We sell garden machines online, straight to private homes. Many of our customers have large lawns and won't bury a boundary wire, so we need a wire-free robotic lawn mower, 20,000 a year.

1. It keeps a lawn of 3,000 m² cut, covering all of it every two days in 10 hours of daylight a day.
2. It finds its way with no wire or beacon in the garden, and keeps its lanes under trees.
3. It mows for 75 minutes on a charge, at 18 V and a mean draw of 80 W.
4. It docks nose first in our charging station (21 V, 6 A). The station's two sprung contacts close on a width of 15.4 mm, centred 131 mm above the ground.
5. Cutting height can be set from 25 to 50 mm, borders included.
6. Along a wall it leaves at most 25 mm uncut.
7. It climbs 35% slopes.
8. It measures at most 720 x 530 x 290 mm and weighs at most 14 kg, so that one person can handle the parcel.
9. It lives outdoors in rain and sun, and may be hosed down: IP45.
10. It meets EN 50636-2-107. The blades stop within 2 seconds when someone presses stop or lifts it, and it notices what it runs into.
11. In its carton it survives a courier's drop of 0.8 m.
12. Our returns centre can change blades, wheels, battery and drive motors with hand tools.
13. The maker is a plastics moulder with an assembly hall. Its moulds can have slides, but no unscrewing cores, and all assembly is by hand.

# The design

**What the lawn asks for**

A 220 mm swath at 0.5 m/s cuts 0.11 m²/s, or 495 m² in 75 minutes. The lawn takes about six charges. With an hour's charging after each, that is 13.6 hours of the 20 available, which leaves 6.4 for overlap, turns and the slow end of each charge. A run needs 80 W x 1.25 h = 100 Wh, so I take ten 18650 cells, 18 V and 6 Ah: 108 Wh.

On a 35% slope, 12.6 kg pulls back with 12.6 x 9.81 x 0.33 = 41 N. I add a tenth of the weight, 12 N, for rolling in grass.

**Two driven wheels, two casters**

Driving all four wheels would grip better. But two more gearmotors of 0.86 kg bring 12.6 kg to 14.3 kg, over the limit. So two rear wheels of 230 mm drive and steer, and two 80 mm casters follow in front. The gearmotors lie on the axle and the battery behind it, so an estimated two thirds of the weight rests on the driven wheels.

Each wheel needs 53 N x 0.115 m / 2 = 3.05 N m. The gearmotor gives 4 N m continuously and 8 at its peak. At 45 rpm the wheel runs at 0.54 m/s.

The wheel's middle stands 33 mm outside a 6001 bearing. Peak pull (8 / 0.115 = 70 N) and 41 N of weight make 81 N, which bends the 12 mm shaft with 2.7 N m, or 16 MPa. The shaft is a slip fit in the bearing, held by retaining compound. The bearing is pressed into the empty mount first, so no press force passes through the gearbox.

**Reaching the wall without open blades at the side**

A central 220 mm disc ends 139 mm short of the right side. Moved out until it leaves 25 mm, it would run open blades within reach of a toe. Caging it would take a cage of (110/58)² = 3.6 times the area of a small disc's, with the whole lawn's grass passing through slots.

So the main disc stays central and open below, and a second disc of 116 mm runs on the right in a cage with 8 mm slots. Its blade tips come within 11 mm of the rub rail. Both discs carry three of the same pivoting blades, which fold back on a stone. The main motor gives 0.34 N m at 2,800 rpm, the edge motor 0.11 N m at 3,500 rpm.

**Setting the height, and riding over bumps**

A carriage on rods could bind when a bump lifts the main cutter by its rim, 115 mm off its axis. Instead the motor's cup hangs on two parallel arms, 140 mm long and 38 mm apart, above the floor. An EPDM bellows closes the opening round the cup. The arms' pin holes are reamed, because play there tilts the disc.

A worm gearmotor turns an 8 x 2 screw at 60 rpm, so the 40 mm from 20 to 60 takes 20 seconds. Lifting 50 N at 30% efficiency takes 50 x 0.002 / (2π x 0.3) = 0.05 N m, and the motor has 0.3. The cup's pin lies at the foot of a slot in the nut, so the cutter can float up 15 mm. Runners reaching 5 mm below the blades lift it over a bump.

The edge cutter is set by a knob: a cam gives 25 mm over 270°. A second motorised lift would add weight and wiring for a setting that seldom changes. The cam's stroke covers 25 to 50 mm, as a disc that stopped at 35 would leave the borders 10 mm too high. At 25 the cage's underside is 9 mm above the soil, and the cage can't be shallower, as the blades run 3 mm above its floor. A skid 7 mm deep with its screw head below would reach 25.2 mm under the blades and touch the ground. So the skid is 4 mm deep and takes the head in, which leaves 5 mm.

**Seeing, touching and stopping**

Satellite positioning with RTK holds the lanes in the open, with corrections over 4G, so the garden needs no mast. The antenna sits at the top of the tail. Under trees a stereo camera with a 64 mm baseline takes over.

The bumper slides back 9 mm on four posts, and magnets tell Hall sensors. A caster drops 8 mm when the nose is lifted, which another sensor sees. The stop button opens two sealed switches. Either one turns off every high side without the controller, and the shorted windings brake blades and wheels.

**One dry room**

The main board, vision computer and Hall sensors lie between a tub and an upper body; antenna, camera and display have covers of their own on top. Fourteen screws close tub and body on a sponge cord, squeezed from 4.1 to 3 mm. A membrane vent evens out the pressure. The vision computer's 8 W leaves through a heat sink in the open air under the nose. Its pad adds 8 x 0.0012 / (3 x 0.0014) = 2.3 K.

**Making 20,000 a year**

That volume pays for moulds.

- Most covers in the sun are ASA with 3 mm walls or less, nearly all shaped for a straight pull.
- Bumper, skirt and guard are PP, which takes knocks.
- The tub is PP-GF30, with five slides for the bay, motor pads, nose and socket hole.
- Loaded parts such as mounts, arms and discs are PA6-GF30. Bearing seats and pivot holes are machined afterwards, because they can't have draft.
- With no unscrewing cores, the lift nut is tapped, and other threads in the mouldings are inserts or thread-forming screws. One 4.2 x 13 screw serves nearly all housings, which suits hand assembly.
- Blades and contacts are stamped, pins cold headed, the heat sink and camera carrier die cast, and flat gaskets die cut.

Motors, bearings, battery, antenna, camera and computer modules are bought.

**Leads that move**

Nose leads run back through forks along the tub's walls. The blade motor's lead hangs free to follow the lift. The edge motor's lead ends in a sealed M16 plug, so that unit comes off without opening the tub.

**Order of assembly, and returns**

Drives, casters and lift go into the tub, then boards and leads. The upper body is fitted out on the bench and closed on its cord. Bumper, wheels, side panels and edge unit follow, then blades, and the battery last.

The battery sits behind a hatch with four screws. A wheel is held by one screw under a snapped cap. The main blades are reached from below, the edge blades after four cage screws. A drive comes out sideways as a unit on four screws, once the wheel is off and the lid open to unplug it.

**Check against the brief**

1. 3,000 m² in two days: not shown yet. The sum gives 13.6 of 20 hours before overlap, turns and the slow end of each charge, and timed runs must show that these fit into the rest.
2. No wire or beacon: met where 4G and a correction service reach. Lanes under trees: to be tested.
3. 75 minutes: the energy is there with a new, full pack, 108 / 80 = 81 minutes, but the run isn't met until the main board's heat path is mended (see below). A pack worn or charged below 93% misses it, so it needs cells of more than 3 Ah, unless the buyer says that the 75 minutes are meant for a new pack. A diode in the charging path would take about 0.4 V of the station's 21 V, so a reverse-blocking transistor of 10 mΩ stands there, and takes 6 x 0.01 = 0.06 V. The full charge is to be tested, as is the mean draw.
4. Dock: met. The contacts measure 15.4 mm across, 131 mm up.
5. Height 25 to 50 mm: met by geometry, as the main disc goes from 20 to 60 and the edge disc from 25 to 50. How the skid glides 5 mm above the soil is to be tested, and how near fingers come to the edge blades has to be worked out.
6. Uncut strip: 11 mm by geometry, which leaves 14 for steering; to be tested.
7. 35% slope: torque met, 3.05 of 4 N m. Grip on wet grass is to be tested.
8. Size: met, about 647 x 474 x 263 mm of 720 x 530 x 290. Mass: met at an estimated 12.6 of 14 kg.
9. IP45: to be tested. Sun: not shown, as UV-stabilised grades must still be chosen for the plastics in the sun that aren't ASA, such as those of bumper, skirt, guard, fins, wheels and knob.
10. Lifting and collisions: missed at the tail, as only the casters and the front bumper sense them. The tail must get sensors for both, and a lift there must stop the blades. What moves when the tail is lifted or struck, with the drives screwed fast to the tub, has to be worked out. EN 50636-2-107 and the 2-second stop: to be tested.
11. Carton drop: to be tested. The foam pad holds the pack 1.5 mm squeezed, but stop button, antenna cap and fins are the highest points, so the packaging must keep load off them.
12. Hand tools: met for blades, wheels, battery and whole drive units. Parting a gearmotor from its mount needs a press and a new bearing.
13. Maker's limits: met, as the moulds need slides but no unscrewing cores, and every piece is put in by hand.

Weak spots I must still mend or settle:

- A 12 mm strip stays between the two cutting circles. The mower must be programmed to drive a second border lap, 12 to 116 mm further in, to cut it.
- At 0.54 m/s a collision brings 1.8 J. The springs take 0.17 J and the rubber buffer an estimated 1.5 J, so the last of it meets hard stops unless the camera has slowed the mower. Before release the buffer must take up more, or the top speed come down.
- The hardest-worked power transistors on the main board, at an estimated 2.5 W each, would pass 150 °C. They need a better heat path before boards are ordered, and its way out of the dry room has to be worked out.
- At over 100 Wh the pack ships as full dangerous goods, which matters for parcels and returns. I have to ask the buyer whether their couriers carry it both ways.

The model that follows has neither that heat path nor the tail's sensors yet, and can't be released without them.

design.py (build123d, millimetres) builds the pieces and their assembly, and ends with product, the parts list, where each made piece names the folder of its shop programs. Its other words: bodies: what moves as one, the first standing still; joins: how the copies of a body hold; joints: a tree, each at 0 in the pose drawn; stops: copies that meet at the end of a range; loops: pins that close a linkage; couples: gears, screws, belts and cables; followers: pushed along until they touch; rolls: how it runs on the floor; springs: their two ends; cables: drawn only; order: each copy with the way it comes from, and how far; show: about six seconds of the product at work; along: threaded on before the wire is fixed; bends: pressed aside as the other moves; yearly: how many are made in a year; spec: the ratings, loads, sizes and flows of such a product; drives: what moves each axis. Part 1 of 4:

FILE: design.py
"""Wire-free robotic lawn mower with RTK antenna, stereo camera and edge cutter.

X runs forward from the rear axle, Y to the left, Z up from the lawn. Shells are built in this frame,
round pieces about their own axis. A form takes an inset: 0 is its skin, WALL the room inside it.
"""

import functools
import math

from build123d import *


# ---- General
WALL = 3
DRAFT = 1.5  # walls, degrees
RIB_DRAFT = 0.7  # ribs, bosses and bores
SHUT_OFF_DRAFT = 4  # edges at which the mould's halves slide shut
PILOT, CLEAR, BOSS = 3.3, 4.6, 8.6  # 4.2 thread-forming screw: pilot, clearance hole, boss
SMALL_PILOT, SMALL_CLEAR, SMALL_BOSS = 2.3, 3.3, 6  # 2.9 thread-forming screw
BLIND = 13.6  # from the head of a 4.2 x 13 screw to the floor of a pilot in a sealed wall
WIDE_WASHER, BUMPER_WASHER = (4.3, 16, 1.2), (4.3, 20, 1.2)  # penny washers M4: hole, outside, thickness
FAR = 900

# ---- Drive wheels
AXLE_Z = 115
WHEEL_FACE_Y, WHEEL_WIDTH = 223, 48
LUG_R, TREAD_R, BARREL_R, CENTRE_R, POCKET_R = 115, 105, 99, 90, 74
LUGS = 18  # in each of two staggered rows
SPOKES, SPOKE_WIDTH, SPOKE_FORK_R, SPOKE_SPREAD, SPOKE_BEVEL, SPOKE_HIP_R, POCKET_DEPTH = 5, 9, 31, 25.5, 1.8, 10, 9
HUB_CAP_R, HUB_WELL_R, HUB_WELL_DEPTH = 18.5, 15, 10
HUB_FINGERS, HUB_SLIT, HUB_RAMP_Z = 6, 4, -5.8  # the cap's spring fingers, the slit between two, and the top of the ramp behind their bead
HEX_AF, HEX_LENGTH, HUB_RIB_Z = 10, 22, -35.5  # wheel shaft, and the ribs' edge beside it
WHEEL_HUB_AF, WHEEL_HUB_NOSE, WHEEL_WEB = 19, 13, 3.5  # the steel hub, and the web that its nose passes

# ---- Casters
CASTER_R, CASTER_WIDTH, CASTER_AXLE_X, CASTER_Y, TRAIL = 40, 34, 333, 145, 24
STEM_X = CASTER_AXLE_X + TRAIL

# ---- Upper body and hood
BAND_Z, TAIL_EDGE_Z, HOOD_EDGE_Z, WING_Z, TAIL_LEDGE_Z, TAIL_Z, DECK_Z, SHOULDER_Z = 137, 158, 149, 205, 186, 217, 237, 243
HOOD_WALL, HOOD_PROUD = 2.6, 3.2
# Level rows of the hood's surface: height, half width, x of the corner, x of the nose
DOME = [(138, 221, 396, 497), (157, 205, 381, 477), (184, 179, 351, 439), (205, 153, 323, 398), (224, 128, 298, 346), (248, 95, 262, 272)]
BODY_PLAN = [(40, 130), (82, 147, 8), (104, 169, 8), (124, 169, 6), (143, 201, 6), (381, 201, 40), (454, 110, 110), (469, 0, 330)]
RIM_PLAN = [*BODY_PLAN[:-2], (458, 113, 110), (473, 0, 330)]
HOOD_PLAN = [(277, -96), (281, -122, 14), (243, -168, 10), (243, -230), (520, -230), (520, 230), (158, 230), (131, 175, 8), (160, 157, 30), (246, 157, 20),
    (277, 96)]
HOOD_SLOT = [(246, 183), (238, 183), (228, 199), (236, 199)]
TAIL_X = -150
TAIL_PLAN = [(TAIL_X, 86, 6), (-137, 104, 6), (60, 104)]
TAIL_TOP_PLAN = [(TAIL_X + 1, 78, 6), (-138, 90, 6), (70, 90)]
WING_PLAN = [(10, 170, 6), (86, 170, 6)]
WING_PANEL = [(100, 130), (100, 170), (131, 158), (131, 130)]  # x, z of the stepped panel ahead of each wheel
BAND_PANEL = (238, 147, 0.6)  # the raised strip under the hood: rear end, top, step
PLINTH_PLAN = [(-30, 86, 5), (74, 88, 14), (94, 58, 8), (215, 58)]
VALLEY_PLAN = [(100, 54), (340, 54)]
RIDGE_Y, RIDGE_WIDTH, RIDGE_Z = (22, 65), 15, 229
TAIL_SLOPE = ((TAIL_X, 200), (-123, 229))
SHOULDER_SLOPE = ((70, 204), (160, SHOULDER_Z))
NOSE_EDGE = [(0, 113), (98, 113), (127, BAND_Z)]  # y, z of the dark nose panel's lower edge
PORT_HALF, PORT_Z = 44, (116, 146)

# ---- Antenna, console, fins, camera
ANTENNA_X, CAP_R, CAP_TOP_Z, DRUM_R = -44, 81, 261, 71
CONSOLE_X, CONSOLE_HALF, CONSOLE_Z = (53, 197), 49, 252
STOP_X, STOP_SIZE, STOP_TOP_Z, STOP_WALL, STOP_TRAVEL = 169, (39, 78), 263, 2.2, 2.5
DRAIN_X, DRAIN_SIZE = 166, (9, 4)  # notch in each side of the console: width, height
KEY_X, KEY_Y, KEY_D, DISPLAY_X, DISPLAY_SIZE = 88, (-22, 0, 22), 13, 121, (28, 52)
FIN_PLAN = [(-11, 184, 5), (12, 164, 20), (34, 156, 40), (96, 156, 6), (93, 225, 6), (-11, 225, 5)]
FIN_WEB_X, FIN_SCREWS = (14, 84), [(63, 161.5), (77, 161.5)]
FIN_CENTRE, FIN_R, FIN_EDGE = (4, 131), 130, 9  # x, z and radius of the roof; depth of its lip
POD_AT, POD_TILT, POD_SEAT = (397, 0, 230), 24, -31.5  # middle of the pod's back, its dip, the seat below it
POD_LENGTH, POD_CHAMFER, POD_SEAM, SILL_V = 55, 9, (15, 0.5), -3  # the seam: its place and its step
POD_HEEL = [(35, -27.8, 4), (42, -9, 6), (42, 28.5, 6)]  # y, height: half sections of the pod
POD_BACK = [(40.5, -28.2, 4), (50.8, -9, 6), (50.8, 31.3, 6)]
POD_MOUTH = [(43, -29.5, 4), (55, -9, 6), (55, 38, 6)]
FOOT_LENGTH, FOOT_HALF, FOOT_TOP, FOOT_BEVEL = 41, 31, 25, 9

# ---- Bumper, skirt and guard
SKIRT_Z, NOSE_LIP_Z, CREASE_Z, RED_TOP_Z, SKIRT_Y, SLOPE_IN = 56, 70, 100, 136, 225, 27
BUMPER_PLAN = [(280, SKIRT_Y), (402, SKIRT_Y, 62), (462, 163, 130), (489, 92, 170), (497, 0, 500)]
NOSE_LIP_X = 436
BUMPER_END_X, GAP, GAP_LEAN, BUMPER_TRAVEL = 330, 12, 19, 9
BUMPER_GROOVES = (0, 40, 78, 115, 152)
SHELF_Z = 111
SKIRT_REAR_X, FLANGE_Y = 120, 141
GUARD_Y, GUARD_CREASE_Z, RAIL_X, RAIL_PROUD = 245, 83, (88, 293), 4

# ---- Edge cutter
EDGE_AT = (189, -180)
TURRET_R, TURRET_TOP_Z, RECESS_R, KNOB_R, KNOB_Z, GRIP_Z, GRIP_SIZE = 43, 178, 46, 36, 183, 193, (18, 62)
SKID_R, SKID_Z, SKID_SEAT = 27, 30, 2.6  # its screw's seat lies so far up that the head is hidden
EDGE_TICKS, TICK = 6, (1, 0.5)  # the knob's scale, a tick for each 5 of height: width, depth

# ---- Chassis tub and its seal
SEAL_PLAN = [(-127, 76, 9), (48, 76, 20), (98, 112, 20), (262, 112, 20), (312, 168, 20), (384, 168, 24), (430, 92, 30)]  # the seal's middle line
RIM_Z, LIP_Z, TONGUE_Z, GROOVE, LIP, SEAL_SIZE = 151, 157, 154, 4.6, 2, (3.6, 4.1)
KEEL_Z, FLOOR_Z, STEP_X, COMB_Z = 60, 102, 54, 60  # undersides of the deep tail and of the raised floor over the cutter
LID_SCREWS = [(-106, 92, 160), (-56, 92, 160), (58, 102, 182), (118, 127, 196), (246, 127, 196), (335, 183, 154), (445, 58, 154)]  # x, y, top of the tower
SKIRT_SCREWS = [(132, 150), (256, 152), (296, 183)]
GUSSET_Y, GUSSET_DEPTH = 6.5, 11  # two under the ear of each lid screw
BUMPER_POSTS, BUMPER_FLOAT = [(366, 183, RED_TOP_Z - WALL), (444, 88, SHELF_Z - WALL)], 3  # x, y, lower end; how far the bumper's ends swing sideways
BASE_POSTS, BASE_BOSSES = [(160, -127), (218, -127)], [(110, -98), (250, -98)]  # the edge unit hangs on two posts and on two bosses of the floor
HOOD_WELLS = [(300, 62, 218), (398, 98, 177)]  # x, y, floor of the well
HOOD_SEAL = (6.5, 1.5)  # O-ring: bore, cord
VENT_AT, VENT_D, GROMMET_HOLE = (30, 0), 12, 12
EDGE_LEAD_D, THIN_LEAD_D, THIN_LEAD_Y = 5, 1.8, 1.3
EDGE_SOCKET_AT, EDGE_SOCKET_D, EDGE_SOCKET_THREAD, EDGE_PLUG_Z = (238, 123), 16, 12, (7, 45)  # x, z; thread M16 x 1; the plug's ends
CABLE_FORKS = [(140, 87), (215, 87), (335, 84)]
FLOOR_RIBS = [(35, 150), (65, 118), (90, 107), (115, 118), (150, 112)]  # angle, outer radius about the cutter
KEEL_RIBS_X, SKIRT_RIBS_X, GUARD_RIBS_X = (-24, 12, 44), (170, 220, 272), (260, 284)
COMB_X, COMB_PITCH, COMB_NOTCHES = 425.5, 24, 7
FLANGE_PLAN = [(60, FLANGE_Y), (268, FLANGE_Y), (300, 171), (398, 171), (435.6, 110)]  # inner edge of the red shells

# ---- Battery
BAY_X, BAY_HALF, BAY_Z = (-130, -41.5), 51, (63, 109)
PAD_SIZE = (70, 20)
PACK_SIZE = (87.5, 99, 43.4)  # ten 18650 cells, 5 in series
SOCKET_WINDOW, SOCKET_FLANGE, SOCKET_LENGTH = (-12, 12, 79, 93, 2), 1.5, 10.5
HATCH_X, HATCH_HALF, HATCH_Z, HATCH_BULGE_X, PAD_T = -131.5, 67, (58, 114), -144, 12
HATCH_SCREWS, HATCH_SEAT = [(y, z) for y in (60, -60) for z in (72, 100)], 4.5

# ---- Wheel drives, with distances from the middle plane
GEARMOTOR_D, GEARMOTOR_Y, GEARBOX_CIRCLE, GEARBOX_SPIGOT, SHAFT_D = 42, (40, 158), 36, 25, 12
MOUNT_Y, MOUNT_SEAT_Y, MOUNT_HALF, MOUNT_SCREW, MOUNT_BORE = 82, 86.5, 33, 27, 50  # the spigot carries an O-ring 50 x 2.5
BEARING_Y, BEARING_D, BEARING_WIDTH, LIP_SEAL_WIDTH = 162, 28, 8, 7  # ball bearing 6001, shaft seal 12 x 28 x 7
MOUNT_END_Y, BEARING_SEAT = BEARING_Y + BEARING_WIDTH + LIP_SEAL_WIDTH, BEARING_D - 0.08
SHAFT_SEAT, SHAFT_LEAD_IN = SHAFT_D - 0.03, 0.5  # the gearmotor's shaft is 12 f7, a slip fit in the 6001; its chamfer leads into bearing and seal
SCREW_SEAL, SCREW_SEAL_SEAT = (4, 1), (5.6, 1.4)  # O-ring on the shank of each gearmotor screw; its counterbore
SOCKET_DEPTH = HUB_WELL_DEPTH + 2 * WHEEL_WEB
SHAFT_END_Y = WHEEL_FACE_Y - SOCKET_DEPTH

# ---- Caster stems
STEM_D, STEM_Z, CASTER_DROP, FORK_TOP_Z, SOCKET_Z, BUSH_D = 10, (81, 139), 8, 94, (97, 124), 16
SOCKET_D, BUSH_SLEEVE, STEM_CAP_Z = BUSH_D + 6.4, 13, (116, 144)  # the sleeve is longer than the drop, so a bush cannot leave its hole
CLIP_Z = SOCKET_Z[1] + 3 + CASTER_DROP
STEM_GROOVE_Z = CLIP_Z - STEM_Z[0]  # for an E-clip DIN 6799 8
FORK_HALF, PIN_D, CLIP_GROOVE, CLIP_SEAT = 22, 6, 5, 0.72  # groove for an E-clip DIN 6799 5

# ---- Main cutter and lift
CUT_X, CUT_R, CUT_Z, LIFT, FLOAT = 180, 110, 40, 20, 15  # drawn at the middle of 20 to 60
BLADE_SIZE, BLADE_TAIL, BLADE_PLAY = (35, 18, 0.6), 8, 1.4
BLADE_REACH = BLADE_SIZE[0] - BLADE_TAIL
RELIEF_D, RELIEF_END, BLADE_SCREW_END, BLADE_INSERT = 3, BLADE_PLAY + 1.1, 9.4, 8  # the blade screw, M4: its thread relief and its tip
HUB_R, HUB_SCREW_R, HUB_SPIGOT, HUB_BOSS, HUB_FLANGE, HUB_HEIGHT, SPINDLE_D, SPINDLE_FLAT = 20, 14.5, 14, 20, 7, 19, 8, 3.5
SHIELD_R, SHIELD_Z = 114, CUT_Z + 21
RAMP_Y, RAMP_HEEL_R, RAMP_UNDER, RAMP_ANGLE = range(-66, 67, 22), 114.5, 5, 35  # runners ahead of the blades, which reach so far under them
CUP_R, CUP_Z, BLADE_MOTOR, BLADE_MOTOR_CIRCLE = 34, (CUT_Z + 24, 195), (57, 62), 44
COLLAR_R, OPENING_R, COLLAR_Z, CLAMP_SCREW_R, CUP_LEAD_Z = 83, 62, 114, 72, 166
ARM_LENGTH, ARM_Z, ARM_Y, EYE_D, EYE_CORE = 140, (150, 188), (37, 45), 14, 5.4  # all holes for the arms' pins are reamed, so that the disc hangs level
TOWER_X = CUT_X + ARM_LENGTH
LIFT_PIN_AT, CHEEK_Y, LIFT_GRIP = (290, 179), 7.5, 18.6
SCREW_X, GUIDE_X, NUT_Z, TABLE_Z, TOWER_FOOT_Z = 280, 301, (156, 172), 132, 117
GUIDE_SHOULDER, GUIDE_THREAD = 50, 9.5  # shoulder screw ISO 7379 6 x 50, whose head and seat are the lift's stops
NUT_EYE, GUIDE_SEAT_Z = GUIDE_SHOULDER - 2 * LIFT, NUT_Z[1] + LIFT - GUIDE_SHOULDER
TOWER_SCREWS = [(276, 54), (322, 54)]
LIFT_MOTOR_SCREWS = [(SCREW_X + x, y) for x in (-9, 24) for y in (9, -9)]
HOME_AT, CLAMP_RING_Z, BELLOWS_WALL = (284, 22), (1.6, 4.6), 1
CUP_SEAL, NECK_TIE_Z = (52, 1.5), COLLAR_Z + 5  # O-ring under the blade motor: bore, cord
HOME_PLACE = Pos(*HOME_AT, TABLE_Z + 9)

# ---- Edge cutter inside
EDGE_R, EDGE_Z, EDGE_TRAVEL, EDGE_TURN = 58, 50, 25, 270  # drawn at the top of 25 to 50
EDGE_MOTOR, EDGE_MOTOR_CIRCLE = (42, 48), 32
SLIDER_R, SLIDER_Z, TUBE_D, TUBE_Z = 25, (EDGE_Z + 18, 141), 13.4, (115, 168)
GUIDE_R, GUIDE_D, GUIDE_SLOT, GUIDE_Z, GUIDE_TURNS = 32.5, 8, 9, (82, 174), (225, 45)
GUIDE_HOLES, GUIDE_BOSS_Z = (GUIDE_D + 0.1, GUIDE_D + 0.5), TUBE_Z[0] - EDGE_TRAVEL - 0.5  # one tube guides, the wider one keeps the slider from turning
TURRET_FOOT_Z, BASE_Z, WELL_Z, TURRET_SCREW_R, TURRET_SCREW_TURNS = FLOOR_Z, FLOOR_Z - WALL, GUIDE_Z[0] - WALL, 48, (25, 155, 205, 335)
BASE_PLAN = [(51, -29, 7), (51, 58, 10), (69, 78, 6), (69, 90, 6), (53, 90, 6), (30, 64, 15), (-48, 64, 15), (-71, 90, 6), (-87, 90, 6), (-87, 80, 4),
    (-62, 58, 10), (-51, 30, 20), (-51, -29, 7)]
BASE_RIBS, BASE_RIB_Z = [((23, 35), (58, 74)), ((-32, 27), (-74, 76)), ((16, 38.5), (16, 61)), ((-16, 38.5), (-16, 61))], 87
CAGE_R, CAGE_WALL, CAGE_Z, CAGE_KNEE_Z, CAGE_SCREW_R = 64, 2.5, (SKID_Z + 4, SLIDER_Z[0] - WALL), EDGE_Z - 5, 69
CAGE_SLOT, CAGE_PITCH, CAGE_SLOTS, CAGE_SLOT_Z, SKID_SPIGOT = 8, 11, 11, EDGE_Z + 10, (11.4, 1.5)  # the slots pass grass; how near fingers come is still open
CAM_R, CAM_Z, FOLLOWER_Z, FOLLOWER_D, FOLLOWER_Y, PIN_CHEEKS_Y = 18, 138, 169, 4, (13.3, 33.3), (25, 31.8)
ROOF_Z, MOTOR_FLOOR, FLATS_DEPTH, CAM_WEB = TURRET_TOP_Z - WALL, 3.5, 12, 15
WAVE_WASHER = (15.2, 22, 0.9, 0.25)  # hole, outside, working height, sheet
BLADE_MOTOR_Z, EDGE_MOTOR_Z = CUP_Z[0] + MOTOR_FLOOR, SLIDER_Z[0] + MOTOR_FLOOR

# ---- Boards, sensors and contacts
MAIN_BOARD, MAIN_BOARD_Z, BOARD_T = (-112, 82, 62), 142, 1.6  # from x, to x, half width
MAIN_SCREWS = [(-102, 44), (-50, 44), (72, 52)]
HALL_BOARD, HALL_PITCH, MAGNET_D = (-21, 30, 7), 34, 8
CASTER_HALL_Z, BUMPER_HALL_AT, BUMPER_MAGNET_X, LOW_POST_Z = 145, (416, 70), 444, 113
RING_MAGNET = (4, 12, 6)  # hole, outside, height
VISION_AT, VISION_SIZE, VISION_SCREWS = (381, 0), (46, 90), [(363, 40), (399, 40)]
SINK_SIZE, SINK_SCREWS, SINK_FINS, SINK_PITCH, SINK_FIN = (70, 120), [(-15, 53), (15, 53)], 11, 8.5, (1.6, 18)  # about the vision computer; a fin's tip and height
PEDESTAL, SPREADER_T, THERMAL_PAD = (32, 54), 3, (28, 50, 1.2)  # the pad as it is squeezed
DISPLAY_BOARD, DISPLAY_BOARD_Z, DISPLAY_SCREWS = (64, 139, 35), 240, [(70, 20), (130, 31)]
CONSOLE_SCREWS, PARTITION_X = [(66, 40.5), (135, 40.5)], 142.5  # the wall between the sealed display and the drained button
STOP_SPRING_Y, STOP_POSTS, STOP_GROMMET_AT = 26, [(STOP_X - 20.5, 21), (STOP_X + 20.5, 21)], (153, -34)
STOP_SWITCHES = [(STOP_X - 10, -14), (STOP_X + 10, 14)]  # on a diagonal, so that one opens wherever the button is pressed
ANTENNA_D, ANTENNA_HEIGHT, ANTENNA_SEAT_Z, ANTENNA_SCREW_R, CAP_SCREW_R, CAP_SEAL_R = 90, 24.4, 231, 30, 56, 66
CAP_SEAL = (130, 3)  # ring of sponge cord under the antenna cap: bore, cord
FOOT_SCREWS, POD_SCREW, POD_CABLE_U, POD_CABLE_V = [(-17, 18), (-17, -18), (-28, 0)], (18, -2), -11, -17
POD_CABLE_WAY = (18, 10)  # passes the lead's plugs
CARRIER_U, CARRIER_FINS_Y = 12, (3, 9, 26, 32, 38)
TAPE_WIDTH, TAPE_T, WINDOW_U = 3.5, 0.5, 46
LENS_Y, LENS_V, CAMERA_U, BEZEL_U, CAMERA_SCREWS = 32, 17, 24, 44, [(y, v) for y in (18, -18) for v in (9, 24)]
PORT_X, PORT_SCREW_Y, CONTACT_SCREW_Y, CONTACT_T, CONTACT_WIDTH = (440, 466), 32, 17, 0.6, 18
PORT_MID_Z, PORT_FLOOR = sum(PORT_Z) / 2, 2.5
SPRING_Y, SPRING_X = 28, (427.7, 458)
BUFFER_SIZE, BUFFER_GAP, BUFFER_PEG_Y, NOSE_PEG_D = (28, 11, 18), 3, 8, 4.4  # the rubber that ends the bumper's stroke, and the free way before it
CONTACT_LEG_Y, CONTACT_LEG, CONTACT_FOOT, CONTACT_BEND_R = 7.1, 21, 6, 1.5
FOAM_T, FOAM_GAP, HATCH_GASKET_T = 1.5, 1.05, 2.4  # the thin gaskets are squeezed by 30%
CONSOLE_WALL, CONSOLE_RIM_Z, FOOT_RIM = 2.5, DECK_Z + FOAM_GAP, POD_SEAT + FOAM_GAP
STOP_FLANGE_Z, STOP_FLANGE = CONSOLE_Z - CONSOLE_WALL - 2, 2.6  # underside, width
KEY_SWITCH, SWITCH_FREE = 5, 8.7  # heights of a key's switch and of the stop switch's plunger
SWITCH_SIZE, SWITCH_TRAVEL, SWITCH_GAP = (5.8, 12.8, 6.5), 2.2, 0.4  # the stop switch opens after 0.8
AXLE_GRIP, ARM_GRIP, EDGE_LEAD_Y, EDGE_LEAD_Z = 45.8, 2 * ARM_Y[1] + 0.4, -6, 133.5
BLADE_BEVEL, BLADE_HOLE = 20, 6
# Plugs on the main board: x, y, turn. A motor's plug carries its three phases and its Hall lines.
MOTOR_PLUGS = {"left wheel": (4, 53, 90), "right wheel": (4, -53, -90), "blade": (73, 21, 0), "edge": (73, -21, 0)}
BATTERY_PLUG, CHARGE_PLUG, LIFT_PLUG, VISION_PLUG = (-83, 53, 90), (-30, -53, 90), (44, 55, 90), (44, -55, 90)
SENSOR_PLUGS = [(22, y, 0) for y in (20, -20, 10, -10, 0)]
LID_PLUGS, THERMISTOR_PLUG = [(-105, 16, 0), (-105, -16, 0), (-105, 0, 0)], (76, 0, 0)  # console, antenna, stop switches
CONSOLE_PLUG_X, HALL_PLUG_X, SPRUE_AT = 104, 25.5, (156, 39)
POWER_PLUG, SIGNAL_PLUG = (9.6, 23), (4.6, 8)  # width, height
VISION_SOCKET_Y, VISION_SOCKET_Z = 32.5, 10
DISPLAY_TOP_Z, UNDER_DECK_Z = DISPLAY_BOARD_Z + BOARD_T, DECK_Z - WALL
BUMPER_SPRING = (10, 0.8, SPRING_X[1] - SPRING_X[0])  # outside, wire, fitted length
STOP_SPRING = (7, 0.6, STOP_TOP_Z - STOP_WALL - DECK_Z)
SINK_Z, PEDESTAL_Z = FLOOR_Z - FOAM_GAP - WALL, LOW_POST_Z - SPREADER_T - THERMAL_PAD[2]  # the plate's underside, the pedestal's top


# ---- Features that the pieces share
def tan(degrees):
    return math.tan(math.radians(degrees))


def polar(r, degrees, centre=(0, 0)):
    return (centre[0] + r * math.cos(math.radians(degrees)), centre[1] + r * math.sin(math.radians(degrees)))


def around(r, count, start=0, centre=(0, 0)):
    return [polar(r, start + 360 * k / count, centre) for k in range(count)]


def both(points):
    """Each point, and its twin across the middle plane."""
    return [(p[0], s * p[1], *p[2:]) for p in points for s in (1, -1)]


def whole(half):
    """A plan from its left half."""
    return [*half, *[(p[0], -p[1], *p[2:]) for p in reversed(half) if p[1]]]


def oblong(x0, x1, y0, y1, r=0):
    return [(x0, y0, r), (x1, y0, r), (x1, y1, r), (x0, y1, r)]


def centred(length, width, r=0, at=(0, 0)):
    return oblong(at[0] - length / 2, at[0] + length / 2, at[1] - width / 2, at[1] + width / 2, r)


def outline(points, z=0, inset=0):
    """A closed level wire through corners (x, y, radius), set in by inset."""
    if sum(a[0] * b[1] - a[1] * b[0] for a, b in zip(points, [*points[1:], points[0]])) < 0:
        points = points[::-1]
    spots, corners = [Vector(p[0], p[1], z) for p in points], []
    for k, p in enumerate(spots):
        come, go = (p - spots[k - 1]).normalized(), (spots[(k + 1) % len(spots)] - p).normalized()
        turn = math.atan2(come.cross(go).Z, come.dot(go))
        inward = Vector(-come.Y - go.Y, come.X + go.X).normalized()
        tip, r = p + inward * (inset / math.cos(turn / 2)), (*points[k], 0)[2]
        r = r and max(r - math.copysign(1, turn) * inset, 0.6)
        leg = r * math.tan(abs(turn) / 2)
        corners.append((tip - come * leg, tip + inward * math.copysign(r / math.cos(turn / 2) - r, turn), tip + go * leg, r))
    edges = []
    for (a, m, b, r), ahead in zip(corners, [*corners[1:], corners[0]]):
        edges += [*([Edge.make_three_point_arc(a, m, b)] if r else []), Edge.make_line(b, ahead[0])]
    return Wire(edges)


def stack(points, levels):
    """A solid over a plan, through levels (z, inset)."""
    return Solid.make_loft([outline(points, z, inset) for z, inset in sorted(levels)], ruled=True)


def tapered(points, z0, z1, inset=0, draft=DRAFT):
    """A plan that has its size at z0, and narrows by the draft toward z1."""
    return stack(points, [(z0, inset), (z1, inset + abs(z1 - z0) * tan(draft))])


def prism(points, z0, z1, inset=0):
    return Solid.extrude(Face(outline(points, z0, inset)), (0, 0, z1 - z0))


def slab(x0, x1, y0, y1, z0, z1):
    return Solid.make_box(abs(x1 - x0), abs(y1 - y0), abs(z1 - z0), Plane((min(x0, x1), min(y0, y1), min(z0, z1))))


def side_prism(profile, y0=-FAR, y1=FAR, inset=0):
    """A profile (x, z) run along Y."""
    return Plane.XZ * prism(profile, -y1, -y0, inset)


def end_prism(profile, x0=-FAR, x1=FAR, inset=0):
    """A profile (y, z) run along X."""
    return Plane.YZ * prism(profile, x0, x1, inset)


def above(line, inset=0):
    """All that lies over a slope, given by two points (x, z)."""
    a, b = map(Vector, line)
    way = (b - a).normalized() * FAR
    up = Vector(-way.Y, way.X)
    return side_prism([(p.X, p.Y) for p in (a - way, a + way, a + way + up, a - way + up)], inset=-inset)


def turned(profile, at=(0, 0)):
    """A profile (r, z, corner radius) revolved about an upright axis."""
    return Pos(*at[:2]) * Solid.revolve(Face(Plane.XZ * outline(profile)), 360, Axis.Z)


def peg(d, z0, z1, at=(0, 0), draft=RIB_DRAFT):
    """An upright round of diameter d at z0, which narrows toward z1; a negative draft widens it."""
    return turned([(0, z0), (d / 2, z0), (d / 2 - abs(z1 - z0) * tan(draft), z1), (0, z1)], at)


def bore(d, z0, z1, at=(0, 0)):
    return peg(d, z0, z1, at, 0)


def pilot(d, mouth, end, at=(0, 0)):
    """A cored hole, with the least draft."""
    return peg(d + 0.1, mouth, end, at, 0.55)


def rod(d, a, b):
    a, b = Vector(a), Vector(b)
    return Solid.make_cylinder(d / 2, (b - a).length, Plane(a, z_dir=b - a))


def strip(a, b, width, r=0):
    """The plan of a bar from a to b."""
    a, b = Vector(a), Vector(b)
    side = Vector(a.Y - b.Y, b.X - a.X).normalized() * (width / 2)
    return [(p.X, p.Y, r) for p in (a - side, b - side, b + side, a + side)]


def rib(a, b, z_tip, z_root, tip=1.6):
    """A rib from a to b, which thickens toward its root."""
    return tapered(strip(a, b, tip), z_tip, z_root, draft=-RIB_DRAFT)


def join(*shapes):
    add(list(shapes))


def cut(*shapes):
    add(list(shapes), mode=Mode.SUBTRACT)


def keep(shape):
    add(shape, mode=Mode.INTERSECT)


def flipped(shape):
    """The other hand of a shape."""
    return shape.mirror(Plane.XZ)


POD = Plane(Pos(POD_AT) * Rot(0, POD_TILT, 0))


# ---- The skin
@functools.cache
def dome(depth):
    """The crowned surface that hood and upper body follow, depth under the hood's skin."""
    sections = []
    for z, half, corner, nose in DOME:
        z, half, corner, nose = z - 0.9 * depth, half - 0.48 * depth, corner - 0.3 * depth, nose - 0.48 * depth
        cheek = Vector(corner + 0.84 * (nose - corner), 0.59 * half, z)
        tip = Vector(corner, half, z)
        start = tip + (cheek - tip).normalized() * 18
        left = [[Vector(20, half, z), tip - Vector(18, 0, 0)], [tip - Vector(18, 0, 0), tip, start],
            [start, cheek, Vector(nose, 0.5 * half, z), Vector(nose, 0, z)]]
        right = [[Vector(p.X, -p.Y, z) for p in reversed(poles)] for poles in reversed(left)]
        sections.append(Wire([Edge.make_bezier(*poles) for poles in (*left, *right, [right[-1][-1], left[0][0]])]))
    return Solid.make_loft(sections) - tapered(whole(VALLEY_PLAN), DECK_Z + HOOD_PROUD - depth, 260, HOOD_PROUD - depth, -20)


def band(plan, inset, z0):
    """The upright wall under the dome."""
    return tapered(whole(plan), z0, 260, inset - (BAND_Z - z0) * tan(DRAFT))


def pod_plan(grow):
    """What the camera pod covers, seen from above."""
    return outline(whole([(345, FOOT_HALF, 5), (381, FOOT_HALF, 4), (381, 44, 4), (437, 47, 4)]), 150, -grow)


@functools.cache
def body_form(inset):
    """The upper body: vault with shoulders and valley, wings, tail with four ridges, plinth and antenna drum."""
    low = 100 - inset
    with BuildPart() as vault:
        add(band(BODY_PLAN, inset, low))
        keep(dome(HOOD_PROUD + inset).fuse(prism(oblong(30, 520, -240, 240), low - 1, 142 - inset)))
        cut(slab(0, FAR, -FAR, FAR, SHOULDER_Z - inset, FAR), above(SHOULDER_SLOPE, inset))
        cut(peg(2 * (RECESS_R + inset), 90, 260, EDGE_AT, -RIB_DRAFT))
        seat = POD * slab(-FAR, FAR, -FAR, FAR, POD_SEAT - inset, FAR)
        cut(Solid.make_loft([pod_plan(inset), Pos(0, 0, 100) * pod_plan(inset + 2)], ruled=True) & seat)
        cut(*[peg(11 + 2 * inset, z - inset, 260, (x, y), -DRAFT) for x, y, z in both(HOOD_WELLS)])
    with BuildPart() as tail:
        join(tapered(whole(TAIL_PLAN), low, TAIL_LEDGE_Z - inset, inset - 1.5), tapered(whole(TAIL_TOP_PLAN), TAIL_LEDGE_Z - 10, TAIL_Z - inset, inset, 3))
        for y in (*RIDGE_Y, *(-y for y in RIDGE_Y)):
            join(tapered(oblong(TAIL_X + 4, -20, y - RIDGE_WIDTH / 2, y + RIDGE_WIDTH / 2), TAIL_Z - 5, RIDGE_Z - inset, inset, 4))
        cut(above(TAIL_SLOPE, inset))
    with BuildPart() as plinth:
        add(tapered(whole(PLINTH_PLAN), 170, DECK_Z - inset, inset - 5.5, 3))
        cut(above(((-29, TAIL_Z), (-12, DECK_Z)), inset))
    with BuildPart() as form:
        add(vault.part)
        join(tail.part, plinth.part, tapered(whole(WING_PLAN), low, WING_Z - inset, inset - 2, 1))
        join(peg(2 * (DRUM_R - inset), 200, DECK_Z - inset, (ANTENNA_X, 0), DRAFT))
        cut(peg(ANTENNA_D + 3 + 2 * inset, ANTENNA_SEAT_Z - inset, 260, (ANTENNA_X, 0), -3))
    return form.part


@functools.cache
def body_trim():
    """All that lies under the upper body's lower edge."""
    edge = [(-200, 181), (-130, TAIL_EDGE_Z), (70, TAIL_EDGE_Z), (86, BAND_Z), (FAR, BAND_Z), (FAR, 60), (-200, 60)]
    panel = [(y, z) for y, z in NOSE_EDGE[1:]]
    with BuildPart() as trim:
        add(side_prism(edge, -300, 300))
        cut(end_prism([*panel, (panel[-1][0], 150), (-panel[-1][0], 150), *[(-y, z) for y, z in reversed(panel)]], 425, FAR))
        join(end_prism([(-PORT_HALF - 2.8, 100), (PORT_HALF + 2.8, 100), (PORT_HALF + 0.4, PORT_Z[1] + 0.4), (-PORT_HALF - 0.4, PORT_Z[1] + 0.4)], 420, FAR))
    return trim.part


@functools.cache
def hood_form(inset):
    """The hood before its edge is trimmed."""
    return dome(inset) & band(RIM_PLAN, inset - HOOD_PROUD - 0.4, 140)


@functools.cache
def hood_trim():
    """All that lies under the hood's lower edge, which is bevelled behind on the right."""
    return slab(0, FAR, -300, 300, 100, HOOD_EDGE_Z).fuse(side_prism([(200, 100), (260, 100), (260, HOOD_EDGE_Z - 1), (200, 192)], -300, -196))


def hood_openings():
    return [Solid.make_loft([pod_plan(0.3), Pos(0, 0, 110) * pod_plan(2.3)], ruled=True), tapered([(x, y, 2) for x, y in HOOD_SLOT], 150, 260, 0, -1)]


def red_levels(inset):
    """Upright wall, crease and slope, which bumper and skirt share."""
    knee = inset * 0.33
    return [(SKIRT_Z - 10 - inset, inset - 0.3), (CREASE_Z - knee, inset + 1.2), (RED_TOP_Z - inset, SLOPE_IN + inset * 0.5)]


def gap_edge(shift):
    """The profile (x, z) of all that lies behind the bumper's slanted end, moved back by shift."""
    x = BUMPER_END_X - shift
    return [(0, 30), (x - 3.7, 30), (x, CREASE_Z), (x + GAP_LEAN * 1.5, CREASE_Z + 1.5 * (RED_TOP_Z - CREASE_Z)), (0, 155)]


@functools.cache
def bumper_form(inset):
    (y0, z0), (y1, z1) = NOSE_EDGE[1:]
    notch = [(y0 + 3, SHELF_Z), (y1 + 3 + (y1 - y0) / 2, z1 + (z1 - z0) / 2)]
    with BuildPart() as form:
        add(stack(whole(BUMPER_PLAN), red_levels(inset)))
        cut(end_prism([*notch, *[(-y, z) for y, z in reversed(notch)]], 400, FAR, -inset))
    return form.part


@functools.cache
def skirt_form(inset):
    """The left skirt, with the tongue that runs on under the bumper."""
    levels, end = [(z, SKIRT_Y - i) for z, i in red_levels(inset)], BUMPER_END_X - GAP
    with BuildPart() as form:
        add(end_prism([(100, levels[0][0]), *[(y, z) for z, y in levels], (100, levels[-1][0])], 0, 420))
        keep(tapered([(SKIRT_REAR_X - 1, 90), (SKIRT_REAR_X - 1, 240), (end, 240), (end, SKIRT_Y - WALL), (end + GAP_LEAN, SKIRT_Y - SLOPE_IN - 1),
            (end + GAP_LEAN, 90)], 40, 150, inset, 1))
        join(tongue_form(inset))
    return form.part


def tongue_form(inset):
    levels = [(z, SKIRT_Y - i) for z, i in red_levels(inset + WALL + BUMPER_FLOAT + 0.5)]
    return end_prism([(100, levels[0][0]), *[(y, z) for z, y in levels], (100, levels[-1][0])], 300, BUMPER_END_X + GAP_LEAN + 4 + inset)


@functools.cache
def guard_form(inset):
    """The right guard, drawn left-handed: slope, rub rail, and the cone under the turret."""
    plan = [(SKIRT_REAR_X - 1, 100), (SKIRT_REAR_X - 1, 225, 3), (RAIL_X[0] - 2, GUARD_Y + 1), (BUMPER_END_X - GAP, GUARD_Y + 1, 19),
        (BUMPER_END_X - GAP, 222, 5), (BUMPER_END_X - GAP + GAP_LEAN + 3, 196, 8), (BUMPER_END_X - GAP + GAP_LEAN + 3, 100)]
    slope = [(GUARD_Y + 47, GUARD_CREASE_Z - 53), (GUARD_Y - 94, GUARD_CREASE_Z + 106), (400, 189), (400, 30)]
    with BuildPart() as form:
        add(tapered(plan, 40 - inset, RED_TOP_Z - inset, inset, 1))
        cut(end_prism(slope, inset=-inset))
        join(peg(2 * (56 - inset), 80, RED_TOP_Z - inset, (EDGE_AT[0], -EDGE_AT[1]), 9), tongue_form(inset))
        rail = [(RAIL_X[0], GUARD_Y + RAIL_PROUD + 0.5, 2), (RAIL_X[1], GUARD_Y + RAIL_PROUD + 0.5, 3), (RAIL_X[1], 230), (118, 230)]
        if not inset:
            join(stack(rail, [(40, 0), (GUARD_CREASE_Z - 4, 0.8), (GUARD_CREASE_Z - 1.5, 2.6)]))
        else:
            join(tapered(rail, 40 - inset, GUARD_CREASE_Z - 1.5 - inset, inset, 1))
    return form.part


def roof(r):
    return rod(2 * r, (FIN_CENTRE[0], 100, FIN_CENTRE[1]), (FIN_CENTRE[0], 300, FIN_CENTRE[1]))


def fin_form(inset):
    return tapered(FIN_PLAN, WING_Z - 5 - inset, 270, inset - 1) & roof(FIN_R - inset)


def console_form(inset):
    plan = oblong(*CONSOLE_X, -CONSOLE_HALF, CONSOLE_HALF, 14)
    return stack(plan, [(DECK_Z - inset, inset - 1.5), (CONSOLE_Z - 1.5 - inset, inset), (CONSOLE_Z - inset, inset + 1.5)])


def pod_section(half, u, inset):
    return Plane.YZ * outline([*half, *[(-y, v, r) for y, v, r in reversed(half)]], u, inset)


def pod_form(inset):
    """The camera shell, along X from its back."""
    past = 1 + inset / 100
    mouth = [(a[0] + (b[0] - a[0]) * past, a[1] + (b[1] - a[1]) * past, b[2]) for a, b in zip(POD_BACK, POD_MOUTH)]
    return Solid.make_loft([pod_section(POD_HEEL, inset, inset), pod_section(POD_BACK, POD_CHAMFER + inset / 3, inset),
        pod_section(mouth, POD_CHAMFER + (POD_LENGTH - POD_CHAMFER) * past, inset)], ruled=True)


def foot_form(inset):
    """The wedge behind the camera shell, in the shell's frame."""
    heel = FOOT_RIM + 1
    with BuildPart() as form:
        add(tapered(oblong(-FOOT_LENGTH, 10, -FOOT_HALF, FOOT_HALF, 4), FOOT_RIM - inset, FOOT_TOP - inset, inset, 1))
        cut(slab(0, 50, -FAR, FAR, -FAR, FAR) if not inset else side_prism([(-inset - 0.7, 40), (-inset, -40), (50, -40), (50, 40)]))
        cut(above(((-FOOT_LENGTH, heel), (-7, FOOT_TOP)), inset))
        for side in (1, -1):  # the two long bevels
            cut(Plane((-FOOT_LENGTH, side * (FOOT_HALF - FOOT_BEVEL), heel), x_dir=(34, 0, FOOT_TOP - heel),
                z_dir=(-0.62, side * 0.7, 0.62 * 34 / (FOOT_TOP - heel))) * slab(-FAR, FAR, -FAR, FAR, -inset, FAR))
    return form.part


def wheel_pockets(grow):
    """The ten pockets between five split spokes, grow wider and deeper. The floors of the five slots rise toward the rim."""
    z, half = -POCKET_DEPTH - grow, SPOKE_WIDTH / 2 - grow
    root, tip = Vector(*polar(SPOKE_FORK_R, 180 / SPOKES)), Vector(*polar(POCKET_R, 180 / SPOKES - SPOKE_SPREAD))
    slot = whole([(0, 0), (root.X, root.Y), tuple(root + (tip - root) * 1.25)[:2]])
    floor = side_prism([(root.X, z - 1), (POCKET_R + 6, z - 1), (POCKET_R + 6, -0.6 - grow)]) & prism(slot, z - 2, 0)
    with BuildPart() as pockets:
        add(peg(2 * (POCKET_R - POCKET_DEPTH * tan(35) + grow), z, 1, draft=-35))
        cut(peg(2 * (HUB_CAP_R + 0.5 - grow) + 1, z - 1, 2, draft=3))
        for k in range(SPOKES):
            way = 90 + 360 * k / SPOKES
            fork = Vector(*polar(SPOKE_FORK_R, way))
            ends = [fork + (Vector(*polar(POCKET_R, way + s * SPOKE_SPREAD)) - fork) * 1.3 for s in (1, -1)]
            out = [Vector(*polar(1, way + s * 90)) for s in (1, -1)]
            normals = [Vector(-(e - fork).Y, (e - fork).X).normalized() * s for e, s in zip(ends, (1, -1))]
            crotch = fork + Vector(*polar(half / abs(normals[0].dot(Vector(*polar(1, way)))), way))
            hips = [fork + (o + n) * (half / (1 + o.dot(n))) for o, n in zip(out, normals)]
            spoke = [out[0] * half, hips[0], ends[0] + normals[0] * half, ends[0] - normals[0] * half, crotch, ends[1] - normals[1] * half,
                ends[1] + normals[1] * half, hips[1], out[1] * half]
            plan = [(p.X, p.Y, (SPOKE_HIP_R + grow) * (p in hips)) for p in spoke]
            cut(stack(plan, [(z - 1, -0.4), (2, 0.3)] if grow else [(z - 1, -0.4), (-SPOKE_BEVEL, 0), (1.2, SPOKE_BEVEL + 1.2)]))
            cut(Rot(0, 0, way + 180 / SPOKES) * floor)
    return pockets.part


def lug(z_end, z_mid):
    """One lug of the tread, from the wheel's side to its middle."""
    section = lambda z, grow: outline([(TREAD_R - 2, -5.2 - grow), (LUG_R - 0.3 + grow, -2.3 - grow, 1.8), (LUG_R - 0.3 + grow, 2.3 + grow, 1.8),
        (TREAD_R - 2, 5.2 + grow)], z)
    return Solid.make_loft([section(z_end, -0.1), section(z_mid, 0.3)], ruled=True)


# ---- Upper body and covers
@functools.cache
def body_outside():
    """The upper body's skin with what stands on it."""
    with BuildPart() as outside:
        add(body_form(0))
        join(*[peg(4.4, DECK_Z - 1, STOP_FLANGE_Z - STOP_TRAVEL, at, 1.5) for at in both(STOP_POSTS)])  # the stop button's lower stop
        join(*[peg(4.8, DECK_Z - 1, SHOULDER_Z, at, 3) for at in both([(STOP_X, STOP_SPRING_Y)])])  # inside its springs
        for x, y in STOP_SWITCHES:  # a drained pocket that grips each switch
            plan = centred(*SWITCH_SIZE[:2], at=(x, y))
            join(*tapered(plan, DECK_Z - 1, DECK_Z + WALL, -1.7).cut(prism(plan, DECK_Z - 2, SHOULDER_Z, 0.02), prism(centred(20, 2, at=(x, y)), DECK_Z - 2,
                SHOULDER_Z)).solids())
        join(turned([(CAP_SEAL_R - 3.2, DECK_Z - 1), (CAP_SEAL_R - 1.3, DECK_Z - 1), (CAP_SEAL_R - 1.4, DECK_Z + 1.5), (CAP_SEAL_R - 3.1, DECK_Z + 1.5)],
            (ANTENNA_X, 0)))
        join(peg(5.4, DECK_Z - 1, SHOULDER_Z, SPRUE_AT, 1.5))  # stub of the sprue, under the console
        panel = side_prism(WING_PANEL, -190, 190) & band(BODY_PLAN, -0.8, 100)
        join(panel - slab(0, FAR, -150, 150, 0, FAR))
        rear, top, step = BAND_PANEL
        join(band(BODY_PLAN, -step, 100) & tapered(oblong(rear, FAR, -FAR, FAR), 100, top))
    return outside.part


def seat_point(u, y):
    """The middle of the wall under the camera's seat."""
    return POD.from_local_coords((u, y, POD_SEAT - WALL / 2))


@functools.cache
def body_room():
    """All that the upper body leaves free underneath: its room and holes, less the inner wall and the bosses."""
    with BuildPart() as room:
        add(body_form(WALL))
        join(body_trim())
        cut(tapered(whole(SEAL_PLAN), TONGUE_Z, 250, -1, -0.55) - tapered(whole(SEAL_PLAN), TONGUE_Z - 1, 251, 1, 0.55))  # inner wall, on the seal
        cut(*[peg(BOSS, z, 240, (x, y), -RIB_DRAFT) - pilot(PILOT, z - 1, z + 40, (x, y)) for x, y, z in both(LID_SCREWS)])
        holes = [(x, y, z) for x, y, z in both(HOOD_WELLS)] + [(x, y, WING_Z) for x, y in both(FIN_SCREWS)]
        holes += [(x, y, DECK_Z) for x, y in both(CONSOLE_SCREWS) + around(CAP_SCREW_R, 4, 45, (ANTENNA_X, 0))]
        join(*[bore(CLEAR, z - WALL - 1, z + 1, (x, y)) for x, y, z in holes])
        join(*[bore(3.4, ANTENNA_SEAT_Z - 4, ANTENNA_SEAT_Z + 1, at) for at in around(ANTENNA_SCREW_R, 3, 0, (ANTENNA_X, 0))])
        join(bore(16, ANTENNA_SEAT_Z - 4, ANTENNA_SEAT_Z + 1, (ANTENNA_X, 0)),
            prism(oblong(CONSOLE_PLUG_X - 6, CONSOLE_PLUG_X + 6, -14, 14, 2), DECK_Z - 4, DECK_Z + 1),
            bore(GROMMET_HOLE, DECK_Z - 4, DECK_Z + 1, STOP_GROMMET_AT))  # ways for the leads
        join(*[peg(6.3, seat_point(u, y).Z - 6, seat_point(u, y).Z + 6, (seat_point(u, y).X, y), 3) for u, y in FOOT_SCREWS])
        way = seat_point(POD_CABLE_U, 0)
        join(tapered(centred(*POD_CABLE_WAY[::-1], 3, (way.X, 0)), way.Z - 6, way.Z + 6, -0.35, 3))
    return room.part


def make_upper_body():
    with BuildPart() as part:
        add(body_outside())
        cut(body_room())
    return part.part


@functools.cache
def hood_outside():
    with BuildPart() as outside:
        add(hood_form(0))
        keep(tapered(HOOD_PLAN, 130, 260, -1.2, 1))
        cut(*hood_openings())
    return outside.part


@functools.cache
def hood_room():
    with BuildPart() as room:
        add(hood_form(HOOD_WALL))
        join(hood_trim())
        for x, y, z in both(HOOD_WELLS):  # each boss has a shoulder that presses an O-ring onto the floor of its well
            cut(peg(BOSS + 1, z + 0.76 * HOOD_SEAL[1], 260, (x, y), -RIB_DRAFT).fuse(peg(HOOD_SEAL[0], z, z + 2, (x, y), -RIB_DRAFT)) - pilot(PILOT, z - 1,
                z + 40, (x, y)))
    return room.part


def make_hood():
    with BuildPart() as part:
        add(hood_outside())
        cut(hood_room())
    return part.part


def red_trim():
    """All that lies under the red shells."""
    return slab(-FAR, FAR, -FAR, FAR, 0, SKIRT_Z)


def red_inside():
    """What the red shells leave free for the tub."""
    return tapered(whole(FLANGE_PLAN), 20, 160, -5, 2.5)


def bumper_trim():
    return red_trim().fuse(side_prism([(NOSE_LIP_X - 5, 40), (NOSE_LIP_X + 5, NOSE_LIP_Z), (FAR, NOSE_LIP_Z), (FAR, 40)]))


def lid_screw_ways(z):
    """Holes through a shelf at z, by which the lid comes off while the red shells stay on."""
    return [peg(9.4, z + 0.5, z - 9, at, -2) for at in both(LID_SCREWS[-2:])]


def post_hole(x, y):
    """The front holes guide with their inner edges; the rear ones are wide, so that a blow on a corner or a side cocks the bumper and does not jam it."""
    r, side = BOSS / 2, math.copysign(1, y)
    inner, outer = (0.2, 1) if x == BUMPER_POSTS[1][0] else (BUMPER_FLOAT, BUMPER_FLOAT)
    return oblong(x - r, x + r + BUMPER_TRAVEL + 0.5, y - side * (r + inner), y + side * (r + outer), 4)


def make_bumper_buffer():
    """A rubber block, pushed onto two pegs of the tub; about Z, which points forward."""
    width, height, length = BUFFER_SIZE
    with BuildPart() as part:
        add(tapered(centred(width, height, 4), 0, length))
        cut(*[peg(NOSE_PEG_D - 0.2, -1, length + 1, (y, 0)) for y in (BUFFER_PEG_Y, -BUFFER_PEG_Y)])
    return part.part

def make_bumper():
    with BuildPart() as part:
        add(bumper_form(0))
        cut(bumper_form(WALL), bumper_trim(), side_prism(gap_edge(0)), red_inside())
        lines = [tapered(oblong(400, 520, y - 0.7, y + 0.7), 40, 150, 0, -0.1) for y in {s * y for y in BUMPER_GROOVES for s in (1, -1)}]
        skin = stack(whole(BUMPER_PLAN), [*red_levels(0.6)[:2], (RED_TOP_Z + 1, SLOPE_IN + 1.5)])
        cut(*[line - skin for line in lines])
        cut(*[prism(post_hole(x, y), z - 1, z + WALL + 1) for x, y, z in both(BUMPER_POSTS)])
        pad, half = SPRING_X[0] + BUFFER_SIZE[2] + BUFFER_GAP, BUMPER_SPRING[0] / 2 + 2.5
        cut(slab(420, pad + 1, -SPRING_Y, SPRING_Y, SHELF_Z - 5, SHELF_Z + 1))  # window for buffer and springs
        for y in (SPRING_Y, -SPRING_Y):  # a tongue in each spring
            cut(slab(420, SPRING_X[1], y - half, y + half, SHELF_Z - 5, SHELF_Z + 1) - slab(SPRING_X[1] - 8, FAR, y - 3.4, y + 3.4, 0, FAR))
        face = oblong(pad, pad + WALL, -BUFFER_SIZE[0] / 2 - BUMPER_FLOAT, BUFFER_SIZE[0] / 2 + BUMPER_FLOAT)
        join(stack(face, [(SHELF_Z - 7, 0.1), (SHELF_Z - WALL, 0), (SHELF_Z + 4, 0.15)]))  # meets the buffer
        for y in (BUMPER_HALL_AT[1], -BUMPER_HALL_AT[1]):  # bosses under the magnets
            join(peg(SMALL_BOSS + 0.6, SHELF_Z - 1, SHELF_Z - 7, (BUMPER_MAGNET_X, y)))
            cut(pilot(SMALL_PILOT, SHELF_Z - 7.5, SHELF_Z + 1, (BUMPER_MAGNET_X, y)))
        cut(*lid_screw_ways(SHELF_Z))
    return part.part


def skirt_trim():
    """All that lies under the skirt and under its tongue."""
    return red_trim().fuse(side_prism([(BUMPER_END_X - GAP + 1.5, 40), (BUMPER_END_X - GAP + 3.8, 84), (FAR, 84), (FAR, 40)]))


def side_shell(form):
    """Skirt and guard: the shell, with a flange that is screwed up to the tub."""
    with BuildPart() as part:
        add(form(0))
        cut(form(WALL), skirt_trim(), red_inside())
        cut(*[bore(CLEAR, RED_TOP_Z - 5, RED_TOP_Z + 1, at) for at in SKIRT_SCREWS], *lid_screw_ways(RED_TOP_Z))
    return part.part


def make_left_skirt():
    with BuildPart() as part:
        add(side_shell(skirt_form))
        join(*[rib((x, 192), (x, 230), 92, 140) & skirt_form(1) for x in SKIRT_RIBS_X])
    return part.part


def turret_way():
    """The guard's opening for the turret, drawn left-handed."""
    x, y, r = EDGE_AT[0], -EDGE_AT[1], TURRET_R + 0.8
    return tapered([(x - r, 100), (x + r, 100), (x + r, y + r, r - 0.5), (x - r, y + r, r - 0.5)], RED_TOP_Z - 6, RED_TOP_Z + 2)


def make_right_guard():
    with BuildPart() as part:
        add(side_shell(guard_form))
        join(*[rib((x, 196), (x, 250), 72, 140) & guard_form(1) for x in GUARD_RIBS_X])  # finger ribs
        cut(turret_way())
        mirror(about=Plane.XZ, mode=Mode.REPLACE)
    return part.part


def fin_trim():
    """All that lies under the fin's lip and its web."""
    web = end_prism([(100, WING_Z), (169, WING_Z), (173, 270), (100, 270)]) & side_prism([(FIN_WEB_X[0] + 2, WING_Z - 1), (FIN_WEB_X[1], WING_Z - 1),
        (FIN_WEB_X[1] + 3, 271), (FIN_WEB_X[0] - 1, 271)])
    return roof(FIN_R - FIN_EDGE) - web


def fin_room():
    with BuildPart() as room:
        add(fin_form(WALL))
        cut(*[peg(BOSS - 0.6, WING_Z, 270, at, -0.55) - pilot(PILOT, WING_Z - 1, 271, at) for at in FIN_SCREWS])
        join(fin_trim())
    return room.part


def make_left_fin():
    with BuildPart() as part:
        add(fin_form(0))
        cut(fin_room())
    return part.part


def make_right_fin():
    with BuildPart() as part:
        add(make_left_fin())
        mirror(about=Plane.XZ, mode=Mode.REPLACE)
    return part.part


def make_antenna_cap():
    top, wall = CAP_TOP_Z - DECK_Z, 2.5
    with BuildPart() as part:
        with BuildSketch(Plane.XZ):
            add(Face(outline([(0, top), (CAP_R - 0.8, top - 0.8, 4), (CAP_R, 0.6), (CAP_R - wall, 0.6), (CAP_R - wall - 0.7, top - 0.8 - wall, 1.5),
                (0, top - wall)])))
        revolve(axis=Axis.Z)
        join(turned([(CAP_SEAL_R - 0.6, 1.9), (CAP_SEAL_R + 1.1, 1.9), (CAP_SEAL_R + 1.35, top - 2), (CAP_SEAL_R - 0.85, top - 2)]))  # presses the seal
        for at in around(CAP_SCREW_R, 4, 45):
            join(peg(BOSS - 0.6, 0, top - 2, at, -RIB_DRAFT))
            cut(pilot(PILOT, -1, top - 3, at))
    return part.part


def stop_plan():
    return oblong(STOP_X - STOP_SIZE[0] / 2, STOP_X + STOP_SIZE[0] / 2, -STOP_SIZE[1] / 2, STOP_SIZE[1] / 2, 9)


def lens_plan():
    return oblong(DISPLAY_X - DISPLAY_SIZE[0] / 2, DISPLAY_X + DISPLAY_SIZE[0] / 2, -DISPLAY_SIZE[1] / 2, DISPLAY_SIZE[1] / 2, 3)


def mat_plan():
    return oblong(-11, 11, -32, 32, 4)


def console_drains():
    """Rain that passes the stop button runs out here, onto the deck."""
    width, height = DRAIN_SIZE
    return tapered(centred(width, 2 * CONSOLE_HALF + 8, at=(DRAIN_X, 0)), DECK_Z, DECK_Z + height, 0, 5)


def make_console():
    with BuildPart() as part:
        add(console_form(0))
        cut(console_form(CONSOLE_WALL), slab(-FAR, FAR, -FAR, FAR, 0, CONSOLE_RIM_Z), console_drains())
        join(rib((PARTITION_X, -CONSOLE_HALF + 0.6), (PARTITION_X, CONSOLE_HALF - 0.6), CONSOLE_RIM_Z, CONSOLE_Z - 2, 1.8))
        join(*[rib((CONSOLE_X[1], y - 3), (CONSOLE_X[1], y + 3), DECK_Z, CONSOLE_RIM_Z + 1) for y in (20, -20)])  # feet
        cut(prism(stop_plan(), CONSOLE_Z - 4, CONSOLE_Z + 1, -0.3))
        cut(prism(lens_plan(), CONSOLE_Z - 1, CONSOLE_Z + 1, -0.15), prism(lens_plan(), CONSOLE_Z - 4, CONSOLE_Z, 2))
        cut(*[bore(KEY_D + 0.6, CONSOLE_Z - 4, CONSOLE_Z + 1, (KEY_X, y)) for y in KEY_Y])
        join(Pos(KEY_X, 0) * (tapered(mat_plan(), CONSOLE_Z - 7, CONSOLE_Z - 2, -1.4, -1) - tapered(mat_plan(), CONSOLE_Z - 8, CONSOLE_Z - 1, -0.2, 1)))  # locates the key mat
        for at in both(CONSOLE_SCREWS):
            join(peg(BOSS - 0.6, DECK_Z, CONSOLE_Z - 1.5, at, -RIB_DRAFT))
            cut(pilot(PILOT, DECK_Z - 1, CONSOLE_Z - 2.5, at))
        for at in both(DISPLAY_SCREWS):
            join(peg(SMALL_BOSS, DISPLAY_TOP_Z, CONSOLE_Z - 1.5, at, -RIB_DRAFT))
            cut(pilot(SMALL_PILOT, DISPLAY_BOARD_Z, CONSOLE_Z - 1.5, at))
    return part.part


def console_gasket_plan():
    """It seals the display's room, behind the partition."""
    return whole([(CONSOLE_X[0], CONSOLE_HALF, 14), (PARTITION_X + 0.35, CONSOLE_HALF, 3)])


def make_console_gasket():
    with BuildPart() as part:
        extrude(Face(outline(console_gasket_plan(), 0, -1.3), [outline(console_gasket_plan(), 0, 2)]), FOAM_T, dir=(0, 0, 1))
    return part.part


def make_display_lens():
    with BuildPart() as part:
        with BuildSketch():
            RectangleRounded(*DISPLAY_SIZE, 3)
        extrude(amount=1)
    return part.part


def make_key_mat():
    """Three keys on a silicone mat, whose rim is squeezed between the board and the console."""
    under, top = CONSOLE_Z - CONSOLE_WALL - DISPLAY_TOP_Z, CONSOLE_Z + 0.6 - DISPLAY_TOP_Z
    plan = mat_plan()
    with BuildPart() as part:
        add(tapered(plan, 0, under + 0.9))
        cut(prism(plan, under, under + 1, 1.5))
        cut(tapered(plan, -1, under - 1.2, 1.6))
        for y in KEY_Y:
            join(turned([(0, KEY_SWITCH + 0.2), (2.4, KEY_SWITCH + 0.2), (2.6, under - 1), (KEY_D / 2, under - 1), (KEY_D / 2 - 0.1, top, 0.8), (0, top)],
                (0, y)))
    return part.part


def stop_form(inset):
    return stack(stop_plan(), [(STOP_FLANGE_Z - inset, inset), (STOP_TOP_Z - 3 - inset * 0.4, inset + 0.3), (STOP_TOP_Z - 0.9 - inset * 0.8, inset + 1.2),
        (STOP_TOP_Z - inset, inset + 3.4)])


def make_stop_button():
    """Its flange is the stop at both ends: under the console, and on four posts of the deck."""
    with BuildPart() as part:
        add(stop_form(0))
        join(prism(stop_plan(), STOP_FLANGE_Z, STOP_FLANGE_Z + 2, -STOP_FLANGE))
        cut(stop_form(STOP_WALL))
        join(*[peg(4, STOP_TOP_Z - 9, STOP_TOP_Z - 1, at, -1.5) for at in both([(STOP_X, STOP_SPRING_Y)])])  # inside the springs
        for x, y in STOP_SWITCHES:  # a cross over each plunger
            join(*[rib((x - u, y - v), (x + u, y + v), DECK_Z + SWITCH_FREE + SWITCH_GAP, STOP_TOP_Z - 1) for u, v in ((3.5, 0), (0, 3.5))])
    return part.part


# ---- Camera pod, in its own frame: X forward along the lens, Z up from the hood
def along_x(shape):
    """A shape drawn about Z, with its plan as (y, z), laid along X."""
    return Plane.YZ * shape


def foot_room():
    with BuildPart() as room:
        add(foot_form(2.5))
        cut(*[peg(BOSS - 0.6, POD_SEAT, 30, at, -RIB_DRAFT) - pilot(PILOT, POD_SEAT - 1, 31, at) for at in FOOT_SCREWS])
    return room.part


def make_camera_foot():
    with BuildPart() as part:
        add(foot_form(0))
        join(*[along_x(peg(BOSS, -1, CARRIER_U - 0.2, (y, POD_SCREW[1]))) for y in (POD_SCREW[0], -POD_SCREW[0])])  # carry the shell and the carrier
        cut(foot_room(), *foot_side_holes())
        join(*[peg(BOSS - 0.6, POD_SEAT, FOOT_RIM + 0.5, at, -RIB_DRAFT) - pilot(PILOT, POD_SEAT - 1, 31, at) for at in FOOT_SCREWS])  # set the gasket's squeeze
    return part.part


def foot_plan(inset):
    """The foot's rim."""
    return whole([(inset - FOOT_LENGTH, FOOT_HALF - FOOT_BEVEL - 0.45 * inset, 1), (10 - FOOT_LENGTH + 0.4 * inset, FOOT_HALF - inset, 1),
        (-inset, FOOT_HALF - inset, 1)])


def make_foot_gasket():
    with BuildPart() as part:
        extrude(Face(outline(foot_plan(0)), [outline(foot_plan(3.4))]), FOAM_T, dir=(0, 0, 1))
    return part.part


def pod_cable_way():
    return centred(*POD_CABLE_WAY, 3, (0, POD_CABLE_V))


def shell_gasket_plan():
    """Its outline (y, height), and its round holes (d, y, height)."""
    return oblong(-26, 26, POD_CABLE_V - 8, POD_SCREW[1] + 8, 4), [(BOSS + 0.2, y, POD_SCREW[1]) for y in (POD_SCREW[0], -POD_SCREW[0])]
